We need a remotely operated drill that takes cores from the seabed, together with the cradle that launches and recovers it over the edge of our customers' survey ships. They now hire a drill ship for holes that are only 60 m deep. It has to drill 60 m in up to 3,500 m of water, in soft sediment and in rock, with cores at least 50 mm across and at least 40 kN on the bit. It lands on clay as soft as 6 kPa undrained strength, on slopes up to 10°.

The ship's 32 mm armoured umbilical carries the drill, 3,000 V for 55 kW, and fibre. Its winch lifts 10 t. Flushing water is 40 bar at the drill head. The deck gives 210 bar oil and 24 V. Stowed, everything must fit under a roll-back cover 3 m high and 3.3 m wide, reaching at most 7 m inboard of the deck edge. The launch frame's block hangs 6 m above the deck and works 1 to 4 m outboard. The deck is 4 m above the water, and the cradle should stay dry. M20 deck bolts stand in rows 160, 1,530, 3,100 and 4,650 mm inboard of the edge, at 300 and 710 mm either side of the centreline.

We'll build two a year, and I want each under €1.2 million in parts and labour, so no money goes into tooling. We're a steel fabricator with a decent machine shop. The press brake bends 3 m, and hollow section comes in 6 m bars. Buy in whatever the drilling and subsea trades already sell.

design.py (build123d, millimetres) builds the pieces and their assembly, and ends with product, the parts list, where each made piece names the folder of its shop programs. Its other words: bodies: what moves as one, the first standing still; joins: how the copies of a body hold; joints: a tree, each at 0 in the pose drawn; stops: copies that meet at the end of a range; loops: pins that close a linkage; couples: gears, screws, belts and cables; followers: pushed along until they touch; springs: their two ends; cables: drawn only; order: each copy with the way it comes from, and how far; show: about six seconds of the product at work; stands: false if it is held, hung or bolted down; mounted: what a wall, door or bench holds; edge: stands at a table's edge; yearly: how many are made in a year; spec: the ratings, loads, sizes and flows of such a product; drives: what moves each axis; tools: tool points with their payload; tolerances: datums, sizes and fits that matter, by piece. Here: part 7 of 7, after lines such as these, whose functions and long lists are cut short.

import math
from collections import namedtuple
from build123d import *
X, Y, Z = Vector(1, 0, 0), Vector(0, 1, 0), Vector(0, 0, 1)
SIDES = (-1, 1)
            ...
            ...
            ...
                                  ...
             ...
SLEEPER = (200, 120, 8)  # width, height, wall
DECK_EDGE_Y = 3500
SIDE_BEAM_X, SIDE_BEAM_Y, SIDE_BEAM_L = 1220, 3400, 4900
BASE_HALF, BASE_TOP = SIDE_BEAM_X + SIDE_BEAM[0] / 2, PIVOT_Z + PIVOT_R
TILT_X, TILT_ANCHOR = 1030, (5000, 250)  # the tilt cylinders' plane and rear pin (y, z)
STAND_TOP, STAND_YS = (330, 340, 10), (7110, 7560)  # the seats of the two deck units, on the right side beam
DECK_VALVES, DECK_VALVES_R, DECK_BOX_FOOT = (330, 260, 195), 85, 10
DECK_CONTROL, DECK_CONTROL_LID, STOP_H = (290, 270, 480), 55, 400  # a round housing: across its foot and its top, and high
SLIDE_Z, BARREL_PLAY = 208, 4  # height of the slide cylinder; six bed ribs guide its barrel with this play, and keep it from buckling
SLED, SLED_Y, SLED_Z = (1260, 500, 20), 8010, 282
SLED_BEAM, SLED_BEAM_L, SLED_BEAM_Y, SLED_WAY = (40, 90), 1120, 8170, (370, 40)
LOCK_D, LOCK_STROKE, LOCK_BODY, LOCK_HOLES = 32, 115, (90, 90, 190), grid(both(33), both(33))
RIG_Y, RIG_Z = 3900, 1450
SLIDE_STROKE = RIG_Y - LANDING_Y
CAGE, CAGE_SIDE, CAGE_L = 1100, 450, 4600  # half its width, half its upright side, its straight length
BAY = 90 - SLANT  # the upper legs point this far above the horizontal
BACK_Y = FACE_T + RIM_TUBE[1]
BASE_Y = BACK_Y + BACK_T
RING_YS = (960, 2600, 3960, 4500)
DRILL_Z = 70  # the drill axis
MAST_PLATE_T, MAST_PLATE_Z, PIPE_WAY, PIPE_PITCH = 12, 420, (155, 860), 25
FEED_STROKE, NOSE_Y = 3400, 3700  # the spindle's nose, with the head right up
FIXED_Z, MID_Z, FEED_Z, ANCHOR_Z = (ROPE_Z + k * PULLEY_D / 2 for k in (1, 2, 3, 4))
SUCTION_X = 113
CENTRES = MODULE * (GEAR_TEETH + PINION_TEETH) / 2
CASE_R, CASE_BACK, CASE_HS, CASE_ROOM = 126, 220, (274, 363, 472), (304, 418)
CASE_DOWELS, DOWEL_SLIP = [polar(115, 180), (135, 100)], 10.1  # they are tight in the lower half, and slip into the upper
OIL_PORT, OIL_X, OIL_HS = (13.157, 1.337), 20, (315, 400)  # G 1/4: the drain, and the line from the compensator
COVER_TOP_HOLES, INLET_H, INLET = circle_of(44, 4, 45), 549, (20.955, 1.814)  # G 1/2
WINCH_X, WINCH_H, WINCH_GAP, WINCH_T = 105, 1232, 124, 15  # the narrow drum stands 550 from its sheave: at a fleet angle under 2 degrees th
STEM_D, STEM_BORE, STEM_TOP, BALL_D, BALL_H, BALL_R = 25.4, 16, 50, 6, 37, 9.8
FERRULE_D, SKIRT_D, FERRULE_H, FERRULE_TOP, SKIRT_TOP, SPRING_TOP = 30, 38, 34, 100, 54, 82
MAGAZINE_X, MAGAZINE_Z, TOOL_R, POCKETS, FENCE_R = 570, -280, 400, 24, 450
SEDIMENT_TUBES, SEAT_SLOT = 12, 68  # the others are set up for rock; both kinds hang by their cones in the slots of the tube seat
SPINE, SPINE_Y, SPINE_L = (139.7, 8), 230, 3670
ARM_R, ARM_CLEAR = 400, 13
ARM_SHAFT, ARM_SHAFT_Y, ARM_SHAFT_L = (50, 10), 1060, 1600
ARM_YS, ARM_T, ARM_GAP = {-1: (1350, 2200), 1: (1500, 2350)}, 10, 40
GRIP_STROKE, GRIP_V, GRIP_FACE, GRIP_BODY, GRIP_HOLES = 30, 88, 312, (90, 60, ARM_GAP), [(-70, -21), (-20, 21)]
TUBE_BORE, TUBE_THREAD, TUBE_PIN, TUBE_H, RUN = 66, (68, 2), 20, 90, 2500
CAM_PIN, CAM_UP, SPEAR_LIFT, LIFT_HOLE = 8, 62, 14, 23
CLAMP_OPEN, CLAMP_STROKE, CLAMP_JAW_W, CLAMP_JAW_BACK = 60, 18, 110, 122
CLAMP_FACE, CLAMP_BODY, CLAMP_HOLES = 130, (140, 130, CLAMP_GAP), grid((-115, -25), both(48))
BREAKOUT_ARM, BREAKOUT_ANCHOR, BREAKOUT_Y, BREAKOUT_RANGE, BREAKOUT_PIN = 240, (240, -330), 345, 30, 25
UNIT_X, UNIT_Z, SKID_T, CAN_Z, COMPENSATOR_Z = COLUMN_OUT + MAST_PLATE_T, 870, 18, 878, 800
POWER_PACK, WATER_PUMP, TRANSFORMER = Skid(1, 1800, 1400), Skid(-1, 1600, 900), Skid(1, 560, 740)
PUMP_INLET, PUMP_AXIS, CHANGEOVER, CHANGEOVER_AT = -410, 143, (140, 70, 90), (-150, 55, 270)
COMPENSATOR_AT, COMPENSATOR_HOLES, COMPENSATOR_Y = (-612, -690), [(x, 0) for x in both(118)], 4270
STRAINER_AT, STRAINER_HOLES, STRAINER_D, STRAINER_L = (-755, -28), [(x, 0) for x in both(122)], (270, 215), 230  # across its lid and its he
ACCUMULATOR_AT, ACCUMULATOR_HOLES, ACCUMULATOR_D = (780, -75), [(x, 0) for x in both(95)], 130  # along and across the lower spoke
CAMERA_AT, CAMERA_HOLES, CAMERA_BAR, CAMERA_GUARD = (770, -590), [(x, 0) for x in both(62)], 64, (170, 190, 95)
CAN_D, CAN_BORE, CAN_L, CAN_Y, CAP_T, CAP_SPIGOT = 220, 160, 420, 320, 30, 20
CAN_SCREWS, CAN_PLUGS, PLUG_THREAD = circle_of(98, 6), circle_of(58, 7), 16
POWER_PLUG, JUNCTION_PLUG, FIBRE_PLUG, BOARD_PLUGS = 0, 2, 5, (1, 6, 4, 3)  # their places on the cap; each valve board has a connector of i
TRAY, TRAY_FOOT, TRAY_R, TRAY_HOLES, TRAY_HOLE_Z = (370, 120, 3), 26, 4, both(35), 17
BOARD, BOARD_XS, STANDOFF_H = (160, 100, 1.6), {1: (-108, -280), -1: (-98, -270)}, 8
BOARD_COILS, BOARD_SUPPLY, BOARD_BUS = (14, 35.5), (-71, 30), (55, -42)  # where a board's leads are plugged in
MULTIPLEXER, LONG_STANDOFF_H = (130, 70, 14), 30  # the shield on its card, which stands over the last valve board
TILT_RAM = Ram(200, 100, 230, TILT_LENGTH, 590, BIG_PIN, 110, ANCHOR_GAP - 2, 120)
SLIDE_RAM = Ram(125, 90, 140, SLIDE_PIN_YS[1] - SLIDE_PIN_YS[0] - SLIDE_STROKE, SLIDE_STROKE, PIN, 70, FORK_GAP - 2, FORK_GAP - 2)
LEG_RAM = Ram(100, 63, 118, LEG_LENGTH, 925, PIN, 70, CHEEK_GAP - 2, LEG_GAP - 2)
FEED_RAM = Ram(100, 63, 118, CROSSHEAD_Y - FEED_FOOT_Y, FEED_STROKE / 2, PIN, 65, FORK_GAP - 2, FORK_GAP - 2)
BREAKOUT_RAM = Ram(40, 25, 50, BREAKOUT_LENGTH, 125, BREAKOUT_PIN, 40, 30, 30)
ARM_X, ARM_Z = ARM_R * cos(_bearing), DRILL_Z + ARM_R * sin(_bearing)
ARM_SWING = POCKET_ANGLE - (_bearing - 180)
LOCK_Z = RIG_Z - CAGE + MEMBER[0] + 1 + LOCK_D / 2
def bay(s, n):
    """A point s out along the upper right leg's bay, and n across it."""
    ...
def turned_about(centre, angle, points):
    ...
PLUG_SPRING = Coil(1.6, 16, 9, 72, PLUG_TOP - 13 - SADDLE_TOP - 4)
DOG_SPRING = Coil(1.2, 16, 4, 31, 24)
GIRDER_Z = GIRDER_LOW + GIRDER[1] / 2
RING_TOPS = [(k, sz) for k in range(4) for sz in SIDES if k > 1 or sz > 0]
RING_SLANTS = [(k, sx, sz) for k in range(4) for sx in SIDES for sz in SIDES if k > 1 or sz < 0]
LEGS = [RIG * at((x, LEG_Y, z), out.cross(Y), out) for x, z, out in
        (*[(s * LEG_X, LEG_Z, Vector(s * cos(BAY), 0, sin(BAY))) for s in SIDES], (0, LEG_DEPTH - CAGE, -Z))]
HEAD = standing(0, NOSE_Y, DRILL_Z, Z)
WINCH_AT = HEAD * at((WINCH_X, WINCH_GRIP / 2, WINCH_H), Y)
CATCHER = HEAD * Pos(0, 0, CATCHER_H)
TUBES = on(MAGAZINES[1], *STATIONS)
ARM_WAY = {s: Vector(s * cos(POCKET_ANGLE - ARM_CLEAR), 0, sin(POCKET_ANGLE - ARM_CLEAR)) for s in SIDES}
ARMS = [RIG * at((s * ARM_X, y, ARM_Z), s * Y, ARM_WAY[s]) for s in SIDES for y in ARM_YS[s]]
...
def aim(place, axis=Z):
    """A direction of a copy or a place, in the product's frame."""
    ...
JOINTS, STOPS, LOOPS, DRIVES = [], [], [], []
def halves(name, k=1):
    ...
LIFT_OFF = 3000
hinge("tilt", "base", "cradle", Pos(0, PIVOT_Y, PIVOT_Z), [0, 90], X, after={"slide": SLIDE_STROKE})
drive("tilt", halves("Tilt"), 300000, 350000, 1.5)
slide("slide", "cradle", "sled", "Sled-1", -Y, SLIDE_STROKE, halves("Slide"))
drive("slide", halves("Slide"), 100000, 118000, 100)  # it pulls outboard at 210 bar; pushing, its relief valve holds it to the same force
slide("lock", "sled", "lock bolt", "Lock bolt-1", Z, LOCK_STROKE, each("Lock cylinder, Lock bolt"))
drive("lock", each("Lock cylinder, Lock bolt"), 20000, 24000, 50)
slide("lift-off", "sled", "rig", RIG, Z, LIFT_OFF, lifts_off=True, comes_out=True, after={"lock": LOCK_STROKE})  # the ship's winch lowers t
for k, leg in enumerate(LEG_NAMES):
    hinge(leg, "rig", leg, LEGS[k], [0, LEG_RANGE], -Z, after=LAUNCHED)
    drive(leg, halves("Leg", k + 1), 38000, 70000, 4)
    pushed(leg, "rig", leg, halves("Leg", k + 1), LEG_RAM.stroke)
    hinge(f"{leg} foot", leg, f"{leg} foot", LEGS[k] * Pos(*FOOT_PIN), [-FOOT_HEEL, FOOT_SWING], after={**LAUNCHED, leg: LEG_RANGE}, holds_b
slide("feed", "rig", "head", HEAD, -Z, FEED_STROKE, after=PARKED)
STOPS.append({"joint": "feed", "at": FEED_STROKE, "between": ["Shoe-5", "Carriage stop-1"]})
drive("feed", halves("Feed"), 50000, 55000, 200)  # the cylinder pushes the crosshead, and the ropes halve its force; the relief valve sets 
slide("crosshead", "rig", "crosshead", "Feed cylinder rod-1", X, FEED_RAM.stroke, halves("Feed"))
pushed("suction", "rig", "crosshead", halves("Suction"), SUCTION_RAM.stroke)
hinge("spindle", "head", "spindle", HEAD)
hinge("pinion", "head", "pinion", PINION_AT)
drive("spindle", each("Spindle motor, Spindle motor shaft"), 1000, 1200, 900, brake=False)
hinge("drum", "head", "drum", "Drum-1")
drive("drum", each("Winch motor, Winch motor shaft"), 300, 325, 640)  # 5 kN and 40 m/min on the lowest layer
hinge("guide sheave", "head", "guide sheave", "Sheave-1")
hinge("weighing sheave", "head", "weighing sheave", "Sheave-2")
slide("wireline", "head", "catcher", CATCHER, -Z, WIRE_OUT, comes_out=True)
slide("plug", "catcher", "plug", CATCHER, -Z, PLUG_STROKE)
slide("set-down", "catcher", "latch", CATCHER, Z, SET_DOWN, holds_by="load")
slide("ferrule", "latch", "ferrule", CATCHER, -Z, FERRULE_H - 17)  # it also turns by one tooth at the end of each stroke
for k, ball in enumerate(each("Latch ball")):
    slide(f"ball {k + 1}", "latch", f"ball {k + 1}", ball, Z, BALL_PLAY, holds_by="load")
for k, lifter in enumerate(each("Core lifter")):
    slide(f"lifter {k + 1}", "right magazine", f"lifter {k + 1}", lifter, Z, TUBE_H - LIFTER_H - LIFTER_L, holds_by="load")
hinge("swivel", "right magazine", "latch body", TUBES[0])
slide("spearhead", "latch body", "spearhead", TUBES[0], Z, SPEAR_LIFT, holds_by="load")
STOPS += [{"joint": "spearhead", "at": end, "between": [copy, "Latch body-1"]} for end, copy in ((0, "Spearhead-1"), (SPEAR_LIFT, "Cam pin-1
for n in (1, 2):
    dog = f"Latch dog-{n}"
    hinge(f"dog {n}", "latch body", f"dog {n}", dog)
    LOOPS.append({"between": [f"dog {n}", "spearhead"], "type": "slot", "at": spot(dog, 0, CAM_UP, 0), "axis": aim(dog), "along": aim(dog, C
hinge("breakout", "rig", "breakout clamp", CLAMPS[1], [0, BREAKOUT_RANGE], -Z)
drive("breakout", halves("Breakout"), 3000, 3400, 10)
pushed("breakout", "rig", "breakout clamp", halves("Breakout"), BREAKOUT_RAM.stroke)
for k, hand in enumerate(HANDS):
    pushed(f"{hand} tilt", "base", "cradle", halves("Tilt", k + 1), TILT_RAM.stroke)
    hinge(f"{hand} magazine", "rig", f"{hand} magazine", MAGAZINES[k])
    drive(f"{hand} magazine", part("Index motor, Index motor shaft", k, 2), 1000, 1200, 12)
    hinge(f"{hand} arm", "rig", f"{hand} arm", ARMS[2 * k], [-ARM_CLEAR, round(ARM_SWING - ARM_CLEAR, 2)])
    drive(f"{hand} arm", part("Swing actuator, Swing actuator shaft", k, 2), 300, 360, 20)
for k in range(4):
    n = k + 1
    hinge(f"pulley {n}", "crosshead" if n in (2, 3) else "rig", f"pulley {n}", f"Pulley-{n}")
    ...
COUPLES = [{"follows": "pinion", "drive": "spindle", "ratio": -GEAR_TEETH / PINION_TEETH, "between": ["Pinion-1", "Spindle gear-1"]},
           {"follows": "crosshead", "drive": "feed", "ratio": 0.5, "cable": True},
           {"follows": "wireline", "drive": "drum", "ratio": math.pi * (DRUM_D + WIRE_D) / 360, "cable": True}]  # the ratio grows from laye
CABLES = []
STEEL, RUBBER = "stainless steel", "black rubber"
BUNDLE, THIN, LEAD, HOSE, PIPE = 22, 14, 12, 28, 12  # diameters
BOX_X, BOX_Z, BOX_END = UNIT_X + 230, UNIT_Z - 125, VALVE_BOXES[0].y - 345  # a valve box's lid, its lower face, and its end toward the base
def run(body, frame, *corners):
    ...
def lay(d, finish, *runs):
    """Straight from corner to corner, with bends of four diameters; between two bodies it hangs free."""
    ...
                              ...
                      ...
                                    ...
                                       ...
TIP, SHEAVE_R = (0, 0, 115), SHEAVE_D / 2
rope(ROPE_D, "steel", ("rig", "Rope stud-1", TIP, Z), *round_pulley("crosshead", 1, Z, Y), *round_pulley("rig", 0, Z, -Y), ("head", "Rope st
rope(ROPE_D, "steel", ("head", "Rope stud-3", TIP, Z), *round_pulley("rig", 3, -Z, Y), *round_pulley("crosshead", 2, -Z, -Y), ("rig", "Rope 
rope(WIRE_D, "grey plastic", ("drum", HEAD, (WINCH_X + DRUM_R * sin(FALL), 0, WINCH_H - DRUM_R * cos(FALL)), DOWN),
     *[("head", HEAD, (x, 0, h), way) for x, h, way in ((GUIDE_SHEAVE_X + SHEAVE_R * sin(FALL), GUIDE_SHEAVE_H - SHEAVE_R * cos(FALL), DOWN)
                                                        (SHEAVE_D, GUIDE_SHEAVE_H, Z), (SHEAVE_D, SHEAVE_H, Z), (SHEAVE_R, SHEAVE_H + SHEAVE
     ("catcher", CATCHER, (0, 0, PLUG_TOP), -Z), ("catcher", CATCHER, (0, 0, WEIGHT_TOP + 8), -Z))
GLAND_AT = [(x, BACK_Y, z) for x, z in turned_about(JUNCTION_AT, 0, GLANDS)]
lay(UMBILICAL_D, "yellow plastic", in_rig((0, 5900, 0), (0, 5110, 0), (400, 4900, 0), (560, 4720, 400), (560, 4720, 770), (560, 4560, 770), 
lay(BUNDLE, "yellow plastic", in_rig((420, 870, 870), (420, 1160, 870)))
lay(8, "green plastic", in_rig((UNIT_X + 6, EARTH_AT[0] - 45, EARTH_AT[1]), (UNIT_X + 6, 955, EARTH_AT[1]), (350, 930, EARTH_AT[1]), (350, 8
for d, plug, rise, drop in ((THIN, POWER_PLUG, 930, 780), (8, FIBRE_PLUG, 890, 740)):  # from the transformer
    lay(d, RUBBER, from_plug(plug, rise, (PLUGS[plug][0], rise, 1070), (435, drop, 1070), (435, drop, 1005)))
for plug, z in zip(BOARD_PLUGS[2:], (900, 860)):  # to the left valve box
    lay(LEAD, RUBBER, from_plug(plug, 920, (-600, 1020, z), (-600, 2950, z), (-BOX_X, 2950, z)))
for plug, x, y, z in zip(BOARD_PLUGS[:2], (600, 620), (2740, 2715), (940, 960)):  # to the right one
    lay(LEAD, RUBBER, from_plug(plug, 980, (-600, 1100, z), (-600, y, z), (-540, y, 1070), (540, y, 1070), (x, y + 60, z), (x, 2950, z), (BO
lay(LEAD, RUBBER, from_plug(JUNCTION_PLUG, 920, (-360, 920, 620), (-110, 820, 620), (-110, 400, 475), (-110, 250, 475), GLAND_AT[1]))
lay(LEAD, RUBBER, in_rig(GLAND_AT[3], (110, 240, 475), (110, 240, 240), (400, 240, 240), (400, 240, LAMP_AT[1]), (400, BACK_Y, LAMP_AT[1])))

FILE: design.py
for s in SIDES:
    lay(LEAD, RUBBER, in_rig(GLAND_AT[2], (110, 220, 375), (110, 220, 270), (520, 220, 270), (620, 310, 270), (930, 310, 270), (930, 310, -420), (CAMERA_AT[0], 260, CAMERA_AT[1]), (CAMERA_AT[0], BACK_Y, CAMERA_AT[1]), side=s))
    block_x, block_z = bay(ACCUMULATOR_AT[0] - 80, ACCUMULATOR_AT[1] - 20)  # an accumulator opens its clamp when the supply fails
    lay(PIPE, STEEL, in_rig((block_x, 165, block_z), (430, 165, block_z - (block_x - 430) * tan(BAY)), (360, 165, DRILL_Z + 35), (CLAMP_FACE + CLAMP_BODY[0], 165, DRILL_Z + 35), side=s))

lay(LEAD, RUBBER, in_rig(GLAND_AT[4], (-145, 190, 425), (-145, 190, 240), (-415, 190, 240), (-415, 190, -500), (COMPENSATOR_AT[0] + 69, 190, COMPENSATOR_AT[1] + 69)))
lay(4, RUBBER, run("head", HEAD, (SHEAVE_R, 15, 776), (SHEAVE_R, 105, 776), (SHEAVE_R, 105, WINCH_H), (WINCH_X - 43, 105, WINCH_H)))

# inside the housing; the leads that change sides go round the tray's edges
PIN_Z, BOARD_TOP = CAP_T - 18, TRAY[2] / 2 + STANDOFF_H + BOARD[2]
BOARDS = [(face, x - CAP_SPIGOT - TRAY[2]) for face, xs in BOARD_XS.items() for x in xs]
CARD_X, CARD_Z = -(BOARD_TOP + LONG_STANDOFF_H + BOARD[2] + MULTIPLEXER[2] / 2), BOARDS[-1][1]
POWER_PINS = turned_about(CAN_PLUGS[POWER_PLUG], 0, circle_of(3.6, len(BOARDS) + 1))


def from_pin(pin, z, *corners): return in_can((*pin, PIN_Z), (*pin, z), *corners)
def round_tray(z): return [(50, 30, z + 82), (20, 68, z + 52), (-26, 66, z + 32)]


for k, (face, z) in enumerate(BOARDS):
    coils, supply, bus = ((face * BOARD_TOP, -face * y, z + x) for x, y in (BOARD_COILS, BOARD_SUPPLY, BOARD_BUS))
    lay(8, RUBBER, from_pin(CAN_PLUGS[BOARD_PLUGS[k]], min(z + 175, -35), (face * 28, coils[1], z + 50), coils))
    lay(4, "red plastic", from_pin(POWER_PINS[k], -60, *(round_tray(supply[2]) if face < 0 else [(45, supply[1], supply[2] + 40)]), supply))
    port = CARD_Z + 20 - 10 * k
    lay(3, "grey plastic", in_can((CARD_X, -MULTIPLEXER[1] / 2, port), (CARD_X, -57, port), (-26, -66, bus[2] - 25), *[(20, -68, bus[2] - 20), (45, 0, bus[2] - 10)] * (face > 0), bus))
lay(4, "red plastic", from_pin(POWER_PINS[-1], -60, *round_tray(CARD_Z), (CARD_X, 57, CARD_Z), (CARD_X, MULTIPLEXER[1] / 2, CARD_Z)))
for d, finish, plug, s in ((8, RUBBER, JUNCTION_PLUG, 1), (3, "yellow plastic", FIBRE_PLUG, -1)):
    lay(d, finish, from_pin(CAN_PLUGS[plug], -40, (CARD_X, s * 48, -150), (CARD_X, s * 20, -195), (CARD_X, s * 20, CARD_Z + MULTIPLEXER[0] / 2)))

# oil and water
for z, y in ((830, 2780), (910, 2820)):  # pressure and return
    lay(HOSE, RUBBER, in_rig((430, 2430, z), (430, BOX_END, z)))
    lay(HOSE, RUBBER, in_rig((z - 450, y + 380, 995), (z - 450, y + 380, 1080), (450 - z, y + 380, 1080), (450 - z, y + 380, 995)))
lay(HOSE, RUBBER, in_rig((-410, BOX_END, 870), (-410, 1990, 870)))
# seawater: strainer > pump > changeover valve > head; in soft ground the valve joins the head to the suction cylinder instead
WATER = "blue plastic"
VALVE_X, VALVE_Y, VALVE_Z = -UNIT_X - CHANGEOVER_AT[2] - 20, WATER_PUMP.y + CHANGEOVER_AT[0], UNIT_Z - CHANGEOVER_AT[1]
lay(HOSE, RUBBER, in_rig(*[(STRAINER_AT[0], y, STRAINER_AT[1]) for y in (BASE_Y + STRAINER_L + 30, 520)], (-520, 520, 280), (-400, 520, 560), (-400, 920, 600), (-UNIT_X - PUMP_AXIS, 1060, UNIT_Z),
                         (-UNIT_X - PUMP_AXIS, WATER_PUMP.y + PUMP_INLET, UNIT_Z)))
lay(HOSE, WATER, in_rig((SUCTION_X, 330, FEED_Z + 51), (SUCTION_X, 330, 970), (SUCTION_X, 1030, 970), (SUCTION_X, 1230, 1075), (VALVE_X, 1230, 1075), (VALVE_X, 1230, VALVE_Z), (VALVE_X, VALVE_Y - CHANGEOVER[0] / 2, VALVE_Z)))
for k, s in enumerate(SIDES):
    hand, leg = HANDS[k], LEG_NAMES[k]
    lay(LEAD, RUBBER, in_rig((420, COMPENSATOR_Y - 97.5, COMPENSATOR_Z), (420, BOX_END + 690, COMPENSATOR_Z), side=s))
    lay(BUNDLE, RUBBER, from_box(ARM_X, 3020, ARM_Z, (ARM_X, SWING_Y + 190, ARM_Z), side=s))
    lay(BUNDLE, RUBBER, from_box(440, 3500, 400, (440, 4330, 400), (MAGAZINE_X, 4330, 0), (MAGAZINE_X, 4330, MAGAZINE_Z + 55), side=s))
    lay(BUNDLE, RUBBER, from_box(400, 3100, 480, (400, 2400, 480), side=s), run(f"{leg} barrel", f"Leg cylinder barrel-{k + 1}", (150, -150, 0), (150, -LEG_RAM.tube / 2, 0)))
    for n, y in enumerate(ARM_YS[s]):
        lay(THIN, RUBBER, from_box(470, 3200 - 80 * n, 380 + 40 * n, (470, y + 200, 380 + 40 * n), side=s), run(f"{hand} arm", ARMS[2 * k + n], (40, -60, 0), (150, GRIP_V, 0), (GRIP_FACE - GRIP_BODY[0], GRIP_V, 0)))
    back = CLAMP_FACE + CLAMP_BODY[0]
    lay(THIN, RUBBER, from_box(350, 3300, 370, (350, BASE_Y + CLAMP_MID, 370), (350, BASE_Y + CLAMP_MID, DRILL_Z), (back, BASE_Y + CLAMP_MID, DRILL_Z), side=s))
    lay(THIN, RUBBER, from_box(430, 3260, 370, (430, 620, 370), side=s), run("breakout clamp", CLAMPS[1], (s * (back + 100), 0, CLAMP_MID), (s * back, 0, CLAMP_MID)))
lay(BUNDLE, RUBBER, from_box(350, 2920, 640, (350, 1420, 640), (110, 1420, 640), (FEED_RAM.tube / 2 * sin(35), 1420, FEED_Z - FEED_RAM.tube / 2 * cos(35)), side=-1))
lay(THIN, RUBBER, from_box(470, 3060, 460, (470, 560, 460), (470, 560, -250), side=1), run("breakout barrel", "Breakout cylinder barrel-1", (70, 120, 0), (70, BREAKOUT_RAM.tube / 2, 0)))
for k in range(3):  # steel pipes behind the base to the lower leg: out, back, and the conduit of its encoder
    x, (y, z), step = 400 + 35 * k, PIPE_WAY, PIPE_PITCH * k
    z += step - PIPE_PITCH
    lay(PIPE, STEEL, in_rig((BOX_X, 2890, z), (630, 2890, z), (630, y, z), (-x, y, z), (-x, y, -790), (-305 - step, y + 150, -790), (-305 - step, 1550 - step, -790)),
        run("lower leg barrel", "Leg cylinder barrel-3", (380 + 40 * k, 0, -130), (380 + 40 * k, 0, -LEG_RAM.tube / 2)))
lay(8, RUBBER, run("head", HEAD, *[(OIL_X, -CASE_R - 15, h) for h in (OIL_HS[1] + 26, 530)], (CENTRES, -CASE_R - 15, 530), (CENTRES, -52, 530)))  # the gear case breathes through its motor's drain line
# The head's three lines hang in a loop between the magazines.
HEAD_LINES = ((BUNDLE, RUBBER, [(-200, -45, 640), (-110, -110, 700), (40, -110, 570), (CENTRES, -110, 570), (CENTRES, -52, 570)]),
              (HOSE, WATER, [(-200, 0, 720), (-80, 0, 720), (-80, 0, INLET_H + 40)]),
              (BUNDLE, RUBBER, [(-200, 45, 640), (-110, 125, 760), (-110, 125, WINCH_H), (WINCH_X - 43, 125, WINCH_H)]))
for k, (d, finish, end) in enumerate(HEAD_LINES):
    box_x, box_y, x, y, z = 45 * k - 440, 3380 + 40 * k, end[0][1], 3760 + 45 * k, -540
    if finish == WATER:  # from the changeover valve on the seawater pump
        source = [(VALVE_X, VALVE_Y + CHANGEOVER[0] / 2, VALVE_Z), (VALVE_X, y, VALVE_Z), (box_x, y, 560)]
    else:  # oil, from the left valve box
        source = [(box_x, box_y, BOX_Z), (box_x, box_y, 600), (box_x, y, 600)]
    lay(d, finish, in_rig(*source, (box_x, y, z), (x, y, z), (x, 2750, z)), run("head", HEAD, (*end[0][:2], 520), *end))

# deck
PORT_X, PORT_Z, DROP_X, UNDER_Z, OVER_Z = SIDE_BEAM_X - DECK_VALVES[0] / 2, BASE_TOP + 70, 940, 60, SLEEPER[1] + 25
PORT_YS = [STAND_YS[0] + 24 * k - 36 for k in range(4)]


def from_deck_box(k, z, *corners):
    return on_deck((PORT_X, PORT_YS[k], PORT_Z), (DROP_X, PORT_YS[k], PORT_Z), (DROP_X, PORT_YS[k], z), *corners)


def under_bed(k, x):
    return from_deck_box(k, UNDER_Z, *[(x, y, z) for y, z in ((PORT_YS[k], UNDER_Z), (6930, UNDER_Z), (6780, OVER_Z), (4850, OVER_Z), (4700, UNDER_Z), (3900, UNDER_Z), (3800, 200), (3450, 200))])


for d, x, y in ((LEAD, DECK_CONTROL[0] / 2, STAND_YS[1]), *[(HOSE, DECK_VALVES[0] / 2, STAND_YS[0] + dy) for dy in both(25)]):  # supply from the ship
    lay(d, RUBBER, on_deck((SIDE_BEAM_X + x, y, PORT_Z), (1510, y, PORT_Z), (1510, y, d / 2), (1000, y, d / 2)))
lay(LEAD, RUBBER, on_deck((SIDE_BEAM_X, STAND_YS[1] - DECK_CONTROL[0] / 2, PORT_Z), (SIDE_BEAM_X, STAND_YS[0] + DECK_VALVES[1] / 2, PORT_Z)))
for k, (s, way) in enumerate(zip(SIDES, (from_deck_box(3, UNDER_Z, (-DROP_X, PORT_YS[3], UNDER_Z), (-DROP_X, 6930, UNDER_Z), (-DROP_X, 6780, OVER_Z)), from_deck_box(0, OVER_Z)))):
    lay(BUNDLE, RUBBER, way + on_deck((s * DROP_X, 5650, OVER_Z), (s * TILT_X, 5280, 470), (s * TILT_X, 4980, 510)),
        run(f"{HANDS[k]} tilt barrel", f"Tilt cylinder barrel-{k + 1}", (200, -150, 0), (200, -TILT_RAM.tube / 2, 0)))
lay(BUNDLE, RUBBER, under_bed(2, 250), on_deck((250, 3130, GIRDER_Z), (250, 2600, SLIDE_Z), (SLIDE_RAM.tube / 2, 2600, SLIDE_Z), body="cradle"))
lay(BUNDLE, RUBBER, under_bed(1, 320), on_deck((320, 3200, GIRDER_Z), (320, 3090, GIRDER_Z), (470, 3090, GIRDER_Z), (470, 6100, GIRDER_Z), body="cradle"),
    on_deck((SLED_WAY[0], 7800, 200), *[(SLED_WAY[0], SLED_Y + SLED_WAY[1], z) for z in (200, 326)], (0, 8100, 326), (0, 8100, LOCK_Z - 32), body="sled"))


# ================================================================ order of assembly
def put(copies, way, travel, *further):
    """The copies come from this way; further moves lead on out of the frame."""
    copies = each(copies) if isinstance(copies, str) else copies
    if further:
        return [{"put": copies, "path": [list(move) for move in (Vector(way) * travel, *further)]}]
    return [{"put": copies, "from": list(way), "travel": travel}]


def in_turn(names, way, travel):
    return [step for name in names.split(", ") for step in put(name, way, travel)]


def fit(copies, travel, axis=Z, *further):
    """Each copy comes along an axis of its own; those that come the same way go in one step."""
    ways = {}
    for copy in each(copies) if isinstance(copies, str) else copies:
        ways.setdefault(tuple(round(v, 5) for v in aim(copy, axis)), []).append(copy)
    return [step for way, alike in ways.items() for step in put(alike, way, travel, *further)]


def first(copies):
    return [{"put": each(copies) if isinstance(copies, str) else copies}]


def group(name, steps, *path):
    """Built aside, then brought in along the path."""
    return [{"group": name, "steps": steps}, {"put": [f"@{name}"], "path": [list(move) for move in path]}]


def screws(copies):
    copies = each(copies) if isinstance(copies, str) else copies
    return fit(copies, 5 + max(SCREWS.get(c.rsplit("-", 1)[0], (0, 40))[1] for c in copies))


def pinned(pins, rings, travel, *further):
    nipples = [ring.replace("Circlip 40", "Grease nipple") for ring in rings if ring.startswith("Circlip 40")]
    return fit(pins, travel, Z, *further) + fit(rings, 15, -Z) + fit(nipples, 12)


def shod(k):
    """Shoes are pushed sideways onto their rails, and screwed to their plate."""
    return fit(part("Shoe", k, 3), 10, Z) + screws(part("Shoe screw", k, 3))


def down_the_fences(copy):
    """It comes down through the empty room of a magazine, and is moved aside to its place."""
    x, _, z = spot(copy)
    return put([copy], Y - Z / 5, 110, (math.copysign(MAGAZINE_X, x) - x, 0, RIG_Z + MAGAZINE_Z + 82 - z), Y * CAGE_L)


def rope_end(k):
    lug, stud, near, far = rope_ends(k)
    return group(f"rope end {k + 1}", first([stud]) + fit([near], 80, -Z), Vector(aim(stud)) * 70) + fit([far], 40)


def jaws(kind, k, *path):
    """A jaw is screwed to its cylinder's rod on the bench."""
    cylinder_, rod, jaw, screw = part(f"{kind} cylinder, {kind} cylinder rod, {kind} jaw, {kind} jaw screw", k, 4)
    return group(f"{kind.lower()} {k + 1}", first([cylinder_, rod]) + put([jaw], aim(rod, X), 20) + screws([screw]), *path)


BASE_STEPS = (first("Sleeper") + in_turn("Side beam, Inner beam", Z, 50) + put("Base nose", -Y, 50) + in_turn("Pivot lug, Anchor bridge, Anchor lug, Fender", Z, 300) + put("Step", X, 50) + put("Step leg", X, 100)
              + in_turn("Stand top, Deck valve box", Z, 50) + put("Deck control box, Stop button", Z, 50) + fit("Deck box screw", 560)
              + [s for k in (1, 2) for s in put(halves("Tilt", k), Z, 400)] + pinned(each("Anchor pin"), some("Circlip 80", 3, 4), 350))
CRADLE_STEPS = (first("Beam floor") + put("Post inner, Post outer", Z, 50) + put(some("Post cheek", 1, 3), -Y, 50) + put(some("Post cheek", 2, 4), Y, 50) + fit("Post lid", 50)
                + put(some("Post pin", 1, 2), -Y, 220) + put("Post eye", Z, 50) + fit("Beam side", 300, -X) + put("Diaphragm", Z, 50) + put("Cover seat", -Y, 50) + put("Beam face", -Y, 50) + put("Beam top", Y, 300) + put("Haunch", Y, 300) + put("Beam back", Y, 50)
                + put(["Ear-1"], -X, 150) + put(["Ear-2"], X, 150) + put("Block", Z, 50) + put(["Post pin-3"], -Y, 220) + put("Block lid", Z, 50)
                + put(LOW_CHORDS + FRONT_GIRDERS + each("Anchor block"), Y, 50) + put(REAR_GIRDERS, Y, 50) + put("Anchor rib, Bed rib, Outrigger", -Z, 250) + put(some("Ram lug", 1, 2), Y, 50) + put("Sled rail", Z, 100)
                + put("Strut, Diagonal", Z, 50) + put(TOP_CHORDS, Z, 50) + put("Hinge block", Y, 50) + put("End post", Y, 50) + put("End post cap", Z, 50) + put("Crank", Y, 600)
                + put("Lift lug", Z, 200) + put("Truss foot", -Z, 50) + put("Truss pad", -Z, 50) + put("Guide rib", Z, 800) + put("Trough", Z, 600) + put("Bed plate, Rear bed plate", Z, 50) + fit("Guide flange", 50)
                + put(some("Bush 80", 1, 5, 6), -X, 50) + put(some("Bush 80", 2, 3, 4), X, 50)
                + fit("Bed strip", 30) + fit("Guide strip", 30) + screws("Strip screw") + put("Beam cover", -Y, 30) + screws("Beam cover bolt") + put("Tread plate", Z, 30) + screws("Tread screw")
                + put(halves("Slide"), Y, 8100) + pinned(["Fork pin-1"], ["Circlip 40-1"], 130)
                + group("sled", first("Sled") + put("Horn, Sled beam", Z, 30) + put(some("Ram lug", 3, 4), -Z, 30), Z * 200)
                + fit(part("Shoe", 0, 3), 70, -X) + screws(part("Shoe screw", 0, 3)) + pinned(["Fork pin-2"], ["Circlip 40-2"], 130))


def ring_steps(k):
    tops = [c for c, (ring, _) in zip(each("Ring top"), RING_TOPS) if ring == k]
    slants = [c for c, (ring, _, _) in zip(each("Ring slant"), RING_SLANTS) if ring == k]
    return put(part("Ring side", k, 4) + tops + slants, Y, CAGE_L - RING_YS[k])


CAGE_STEPS = (first("Base face") + in_turn("Centre plate, Main web, Cross web, Short web, Rim side, Rim top, Rim slant, Base back", Y, 150) + put("Top lug", Z, 50)
              + put("Foot cheek, Journal seat, Breakout post, Mast column, Leg cheek", Y, 50) + put(["Clamp bed-1"], Y, 50) + put(some("Clamp bar", 1, 2), Y, 50) + put(["Rope lug-1"], Z, 200)
              + put("Mast rail", -Z, 150) + put("Carriage stop", Z, 50) + in_turn("Left mast plate, Right mast plate", Z, 700) + put("Barrel stay", Z, 350) + put("Rear column", Z, 300) + put("Rear rail", Z, 200) + put("Member", Y, 50)
              + ring_steps(0) + put(some("Fence deck", 1, 2), Y, 3600) + ring_steps(1) + put("Upper bridge, Lower bridge", Y, 2000) + put(some("Fence deck", 3, 4), Y, 2000) + ring_steps(2) + put("Deck tab", Y, 600) + ring_steps(3) + put("Top flange", Y, 50)
              + put("Left lattice", -X, 50) + put("Right lattice", X, 50) + put("Corner rail", Z, 100))

def leg_steps(k):
    plates, lugs, pins = (part(name, k, 3) for name in ("Leg plate", "Foot lug", "Leg pin"))
    out = Vector(aim(LEGS[k], X))
    steps = (first(plates[:1]) + put(part("Leg web, Leg hub", k, 3), aim(LEGS[k]), 150) + fit(plates[1:], 50) + fit(some("Bush 40", 5 + 2 * k), 70, -Z) + fit(some("Bush 40", 6 + 2 * k), 70)
             + group(f"foot {k + 1}", first(part("Foot", k, 3)) + put(part("Foot pad", k, 3), -out, 30) + put(part("Foot rib", k, 3) + lugs, -out, 30), out * 200)
             + put(halves("Leg", k + 1), -out, 300) + pinned(pins, some("Circlip 40", 15 + 2 * k, 16 + 2 * k), 230))
    way_in = (Vector(-SIDES[k] * 250, 0, -700), Y * CAGE_L) if k < 2 else ()  # behind the upper mats, the pins come down through the empty room of a magazine
    return group(f"leg {k + 1}", steps, out * 500) + pinned(part("Cheek pin", k, 3), some("Circlip 40", 9 + 2 * k, 10 + 2 * k), 215, *way_in)


def pulley_steps(n, way):
    return group(f"pulley {n}", first(some("Pulley", n)) + fit(some("Bush 40", n), 70), way) + pinned(some("Fork pin", n + 2), some("Circlip 40", n + 2), 130)


def arm_steps(k):
    plates, shaft = part("Arm plate", k, 2), f"Arm shaft-{k + 1}"
    fingers = each(("Rod finger", "Tube finger")[k])
    lower, upper = (plates[::2], plates[1::2]) if k else (plates[1::2], plates[::2])
    steps = first([shaft]) + [s for pair in zip(lower, fingers, upper) for copy in pair for s in put([copy], Y, ARM_SHAFT_L)]
    steps += fit(part("Jaw guide", k, 2), 20, Y)
    steps += [s for n in (2 * k, 2 * k + 1) for s in jaws("Grip", n, Vector(aim(ARMS[n], -X)) * 130, Vector(aim(ARMS[n], Y)) * 200)] + screws(part("Grip bolt", k, 2)) + fit(part("Grip nut", k, 2), 20)
    aside = Vector(SIDES[k] * (MAGAZINE_X - ARM_X), 0, MAGAZINE_Z - ARM_Z) - ARM_WAY[SIDES[k]] * (ARM_R / 2 + 15)
    return (group(f"arm {k + 1}", steps, aside, Y * 3700) + put(part("Arm stub", k, 2), -Y, 160) + fit(part("Arm stub screw", k, 2), 300)
            + put(part("Swing actuator, Swing actuator shaft", k, 2), Y, 120) + screws(part("Swing actuator screw", k, 2)) + fit(part("Swing pin", k, 2), 60, -Z, -Y * 130))


def inner_tube_steps(k):
    def one(names): return part(names, k, len(TUBES))
    dogs, out = one("Latch dog"), Vector(aim(TUBES[k], X))
    if k < SEDIMENT_TUBES:
        end = put(some("Liner", k + 1), -Y, RUN) + put(some("Core catcher", k + 1), -Y, 60) + put(some("Cutting shoe", k + 1), -Y, 25)
    else:
        n = k + 1 - SEDIMENT_TUBES
        end = group(f"lifter case {n}", first(some("Lifter case", n)) + put(some("Core lifter", n), Y, 60), -Y * 25)
    steps = (first(one("Latch body")) + group(f"dogs {k + 1}", first(dogs[:1]) + put(one("Dog spring"), out, 30) + put(dogs[1:], out, 30), Y * 110)
             + put(one("Spearhead"), Y, 45) + fit(one("Dog pin, Cam pin"), 65) + put(one("Thrust washer"), -Y, 40)
             + group(f"tube cap {k + 1}", first(one("Tube cap")) + put(one("Vent ball"), Y, 65), -Y * 40) + screws(one("Swivel screw"))
             + put(one("Core tube"), -Y, 25) + end)
    return group(f"inner tube {k + 1}", steps, out * 120)


def rod_steps():
    steps = first("Barrel tube") + put("Core bit", -Y, 45) + group("coupling", first("Locking coupling") + put("Landing ring", -Y, 85), Y * 45)
    return group("outer barrel", steps, Vector(aim("Barrel tube-1", X)) * 120) + fit("Drill rod", 120, X)


def magazine_steps(k):
    dividers, rings = (each(names[k]) for names in (("Rod divider", "Tube divider"), ("Rod clip ring", "Tube clip ring")))
    tools = [step for n in range(len(TUBES)) for step in inner_tube_steps(n)] if k else rod_steps()
    discs = ["Tube seat-1", *dividers, "End disc-2"] if k else ["End disc-1", *dividers, "Rod stop-1", "Barrel stop-1"]
    steps = (first(part("Spine", k, 2)) + [s for copy in discs for s in put([copy], Y, SPINE_L)] + put(part("Journal", k, 2), -Y, 30) + put(part("Drive hub", k, 2), Y, 30)
             + fit(rings, 500, Y) + fit(part("Limiter", k, 2), 20) + screws(part("Clip ring screw", k, 2)) + tools)
    return group(f"magazine {k + 1}", steps, Y * CAGE_L)


CLAMP_STEPS = (jaws("Clamp", 0, Y * 150) + jaws("Clamp", 1, Y * 150)
               + group("foot clamp lid", first("Foot clamp lid") + put("Turn ring", Y, 20) + screws("Turn ring screw"), Y * 50) + fit(part("Clamp screw", 0, 2), 300)
               + group("breakout clamp", first(["Clamp bed-2"]) + put(some("Clamp bar", 3, 4), Y, 20) + put("Turn hub, Breakout stud", -Y, 20) + jaws("Clamp", 2, Y * 150) + jaws("Clamp", 3, Y * 150)
                       + put("Breakout lid", Y, 20) + screws(part("Clamp screw", 1, 2)) + put(halves("Breakout"), -Y, 50) + put(["Circlip 25-2"], -Y, 15), Y * 100)
               + screws("Keeper screw") + put(["Circlip 25-1"], Y, 15))
FEED_STEPS = (pulley_steps(1, Y * 300) + rope_end(0)
              + group("feed", first(halves("Feed")) + [s for k in (0, 1) for s in group(f"crosshead {k + 1}", first(part("Crosshead cheek", k, 2)) + put(part("Crosshead wing", k, 2), X * SIDES[k], 20), X * SIDES[k] * 30)]
                      + fit(["Feed pin-2"], 220) + fit(["Grease nipple-8"], 12) + put(["Pin spacer-2"], X, 120) + put(halves("Suction"), X, 100) + fit(["Circlip 40-8"], 15, -Z) + pulley_steps(2, Z * 300) + pulley_steps(3, Z * 300) + shod(2), Y * CAGE_L)
              + put(["Pin spacer-1"], Z, 250) + pinned(["Feed pin-1"], ["Circlip 40-7"], 460))
CATCHER_STEPS = (first("Guide tube") + put("Push rod", -Y, 200) + fit("Guide key", 30, Y) + put("Ferrule", -Y, 110)
                 + group("ball seat", first("Ball seat") + fit("Latch ball", 20) + put("Latch spring", Y, 20), -Y * 100)
                 + put("Weight rod", Y, 40) + screws("Cross bolt") + put("Saddle", Y, 40) + put("Plug spring", Y, 30)
                 + group("plug", first("Connecting pipe") + put("Plug ring", Y, 10) + put("Seal plug", -Y, 80), Y * 70))
HEAD_STEPS = (first("Lower case") + put("Case dowel", Y, 30)
              + group("spindle", first("Spindle") + put(["Taper bearing cone-1"], -Y, 320) + fit("Gear key", 20) + put("Spindle gear", Y, 160) + put("Circlip 100", Y, 110) + put(["Taper bearing cone-2"], Y, 70), Y * 380)
              + group("pinion", first("Pinion") + put("Lower pinion bearing outer, Lower pinion bearing inner", -Y, 30) + put("Upper pinion bearing outer, Upper pinion bearing inner", Y, 60), Y * 200)
              + group("upper case", first("Upper case") + put(["Spindle seal-2"], -Y, 100) + put(["Taper bearing cup-2"], -Y, 90), Y * 120) + screws("Case screw") + put(["Taper bearing cup-1"], -Y, 320)
              + put("Swivel seal", Y, 20) + put("Cover ring", Y, 10) + put("Retainer ring", -Y, 300) + fit("Drain plug, Oil elbow", 20)
              + group("retainer", first("Retainer") + put(["Spindle seal-1"], Y, 30), -Y * 300) + screws("Retainer screw")
              + put("Spindle motor, Spindle motor shaft", Y, 70) + screws("Spindle motor screw")
              + group("head cover", first("Head cover") + put("Top seal", -Y, 160) + fit("Water elbow", 30), Y * 30) + screws("Head cover screw")
              + group("winch", first("Winch bed") + put("Motor cheek, Bush cheek, Sheave lug, Rope keeper, Gallows", Y, 20) + fit("Winch bush", 20)
                      + group("load cell", first("Load cell") + put(["Sheave-2"], -Y, 50) + pinned(["Sheave pin-2"], ["Circlip 16-2"], 40), Z * 180) + screws("Load cell screw")
                      + put("Drum", Y, 180) + put("Winch motor, Winch motor shaft", aim(WINCH_AT), 170)
                      + screws("Winch motor screw") + put(["Sheave-1"], Y * cos(18) + Z * sin(18), 45, Z * 120) + pinned(["Sheave pin-1"], ["Circlip 16-1"], 40), Y * 30) + screws("Winch bed screw")
              + group("catcher", CATCHER_STEPS, -Y * 650)
              + group("carriage", first("Carriage") + put("Carriage web", Z, 20) + put(some("Rope lug", 2, 3), Z, 160) + put("Shear bar", -Z, 20) + shod(1) + rope_end(1) + rope_end(2), Z * 30) + screws("Case mount screw"))
CAN_STEPS = (first("Connector cap") + put(["Cap ring-2"], -Y, 20) + screws("Connector, Power connector, Fibre connector") + put("Tray", -Y, 20) + screws("Tray screw")
             + fit("Standoff", 15) + fit("Valve board", 15) + fit("Long standoff", 15) + fit("Multiplexer", 15) + screws("Board screw")
             + put("Pressure housing", -Y, CAN_L) + group("blind cap", first("Blind cap") + put(["Cap ring-1"], Y, 20), -Y * 30) + screws("Cap screw"))
RIG_STEPS = (CAGE_STEPS + put("Journal bush", Y, 90) + [s for k in range(3) for s in leg_steps(k)] + CLAMP_STEPS + FEED_STEPS + arm_steps(0) + arm_steps(1)
             + [s for copy in each("Accumulator, Strainer") for s in down_the_fences(copy)] + fit("Foot screw", 250) + put(["Compensator-1"], Y, 50) + fit(part("Compensator screw", 0, 3), 400) + magazine_steps(0) + magazine_steps(1) + put("Drive deck", Y, 600) + screws("Drive deck screw")
             + [s for k in (0, 1) for s in put(part("Index motor, Index motor shaft", k, 2), Y, 140)] + screws("Index motor screw") + fit("Index pin", 90, -Z, -Y * 45)
             + group("head", HEAD_STEPS, Y * 1000)
             + group("crown", first("Crown base") + put("Crown beam", Y, 30) + put("Top cheek, Crown tube", Y, 130) + put(["Rope lug-4"], Z, 200) + put("Crown plate", Y, 30) + put("Umbilical socket", Y, 30) + screws("Socket screw")
                     + put("Bend limiter", Y, 60) + pulley_steps(4, -Y * 300) + rope_end(3), Y * 500) + screws("Crown screw")
             + fit("Anode", 50) + fit("Anode screw", 70) + fit("Earth lug", 20, Z, Y * 150, Z * 400) + fit("Lock washer", 20, Z, Y * 150, Z * 400) + fit("Earth screw", 30, Z, Y * 150, Z * 400) + put("Power pack, Water pump, Transformer, Valve box", Z, 450) + put(some("Compensator", 2, 3), Z, 500) + screws("Skid screw") + screws(each("Compensator screw")[2:])
             + group("pressure housing", CAN_STEPS + put("Housing saddle", X, 130) + put("Housing strap", -X, 130), Z * 450)
             + [s for name in ("Saddle washer", "Saddle screw") for s in fit(some(name, 1, 3), 195, Z, Y * 60, Vector(-cos(BAY), 0, sin(BAY)) * 600) + fit(some(name, 2, 4), 500)]
             + put("Lamp bar, Camera, Junction box", -Y, 130) + screws("Fitting screw"))
ORDER = (BASE_STEPS + group("cradle", CRADLE_STEPS, Z * 1100) + pinned(each("Pivot pin"), some("Circlip 80", 1, 2), 400) + pinned(each("Crank pin"), some("Circlip 80", 5, 6), 140)
         + group("rig", RIG_STEPS, Z * 1000) + put("Lock cylinder, Lock bolt", Y, 150, Z * 200) + put("Lock screw", Y, 230, Z * 200))

GRIPS, CLAMP_JAWS = ([f"{kind} jaw {n}" for n in (1, 2, 3, 4)] for kind in ("grip", "clamp"))
AT_AXIS, STANCE = round(ARM_SWING - ARM_CLEAR, 2), 110
SHOW = [{"move": {"slide": SLIDE_STROKE}, "seconds": 1},
        {"move": {"tilt": 90}, "seconds": 1.2},
        {"move": {"lock": LOCK_STROKE}, "seconds": 0.2},
        {"move": {"lift-off": LIFT_OFF}, "seconds": 0.7},
        {"move": {**{leg: STANCE for leg in LEG_NAMES}, **{f"{hand} magazine": 6 * 360 / POCKETS for hand in HANDS}}, "seconds": 1},
        {"move": {"left arm": AT_AXIS, "right arm": -ARM_CLEAR, **{f"{leg} foot": STANCE - 90 for leg in LEG_NAMES}}, "seconds": 0.4},
        {"move": {**{jaw: GRIP_STROKE / 2 for jaw in GRIPS[:2]}, **{jaw: CLAMP_STROKE for jaw in CLAMP_JAWS}}, "seconds": 0.2},
        {"move": {"breakout": BREAKOUT_RANGE}, "seconds": 0.2},
        {"move": {"breakout": 0, **{jaw: 0 for jaw in GRIPS[:2] + CLAMP_JAWS}}, "seconds": 0.2},
        {"move": {"left arm": -ARM_CLEAR}, "seconds": 0.3},
        {"move": {"feed": FEED_STROKE, "spindle": 1440}, "seconds": 1.5, "steady": True},
        {"move": {"drum": 1080, "spearhead": SPEAR_LIFT}, "seconds": 0.5}]

product = {
    "name": "Seafloor wireline coring drill with launch and recovery cradle",
    "yearly": 2,
    "pieces": PIECES,
    "bodies": BODIES,
    "joins": JOINS,
    "joints": JOINTS,
    "stops": STOPS,
    "loops": LOOPS,
    "couples": COUPLES,
    "followers": [{"joint": "ferrule", "between": ["Ferrule-1", "Push rod-1"], "toward": -1}],
    "springs": [{"copy": "Latch spring-1", "from": ["latch", spot(CATCHER, 0, 0, STEM_TOP)], "to": ["ferrule", spot(CATCHER, 0, 0, SPRING_TOP)]},
                {"copy": "Plug spring-1", "from": ["catcher", spot("Plug spring-1")], "to": ["plug", spot("Plug spring-1", 0, 0, PLUG_SPRING.fitted)]},
                {"copy": "Dog spring-1", "from": ["dog 1", spot("Dog spring-1")], "to": ["dog 2", spot("Dog spring-1", 0, 0, DOG_SPRING.fitted)]}],
    "drives": DRIVES,
    "tools": [{"on": "Spindle-1", "at": spot(HEAD), "payload_kg": 700},  # a string of 24 lengths
              *[{"on": finger_, "at": spot(finger_, 0, 20, ARM_GAP / 2), "payload_kg": 40} for finger_ in ("Rod finger-1", "Tube finger-1")]],
    "tolerances": {half: {"features": [{"at": [x, y, CASE_HS[1] + 8 * s], "size": "H7", "position": 0.04} for x, y in CASE_DOWELS]} for half, s in zip(("Lower case", "Upper case"), SIDES)},
    "cables": CABLES,
    "order": ORDER,
    "show": SHOW,
    "stands": False,
    "mounted": each("Sleeper, Step leg"),  # the sleepers are bolted to the deck; the step's legs only stand on it
    "edge": [0, -1, -DECK_EDGE_Y],
    "spec": {"grams": 14_300_000,  # the rig's 8.3 t, and an estimate of 6 t for cradle and deck base
             "depth_m": 3500, "volts": 3000, "watts": 55000,
             "flows": [{"of": "seawater", "bar": 40, "in": spot("Water elbow-1", 35, 0, 22), "out": spot(HEAD, 0, 0, 10), "bore": 3}]},
}
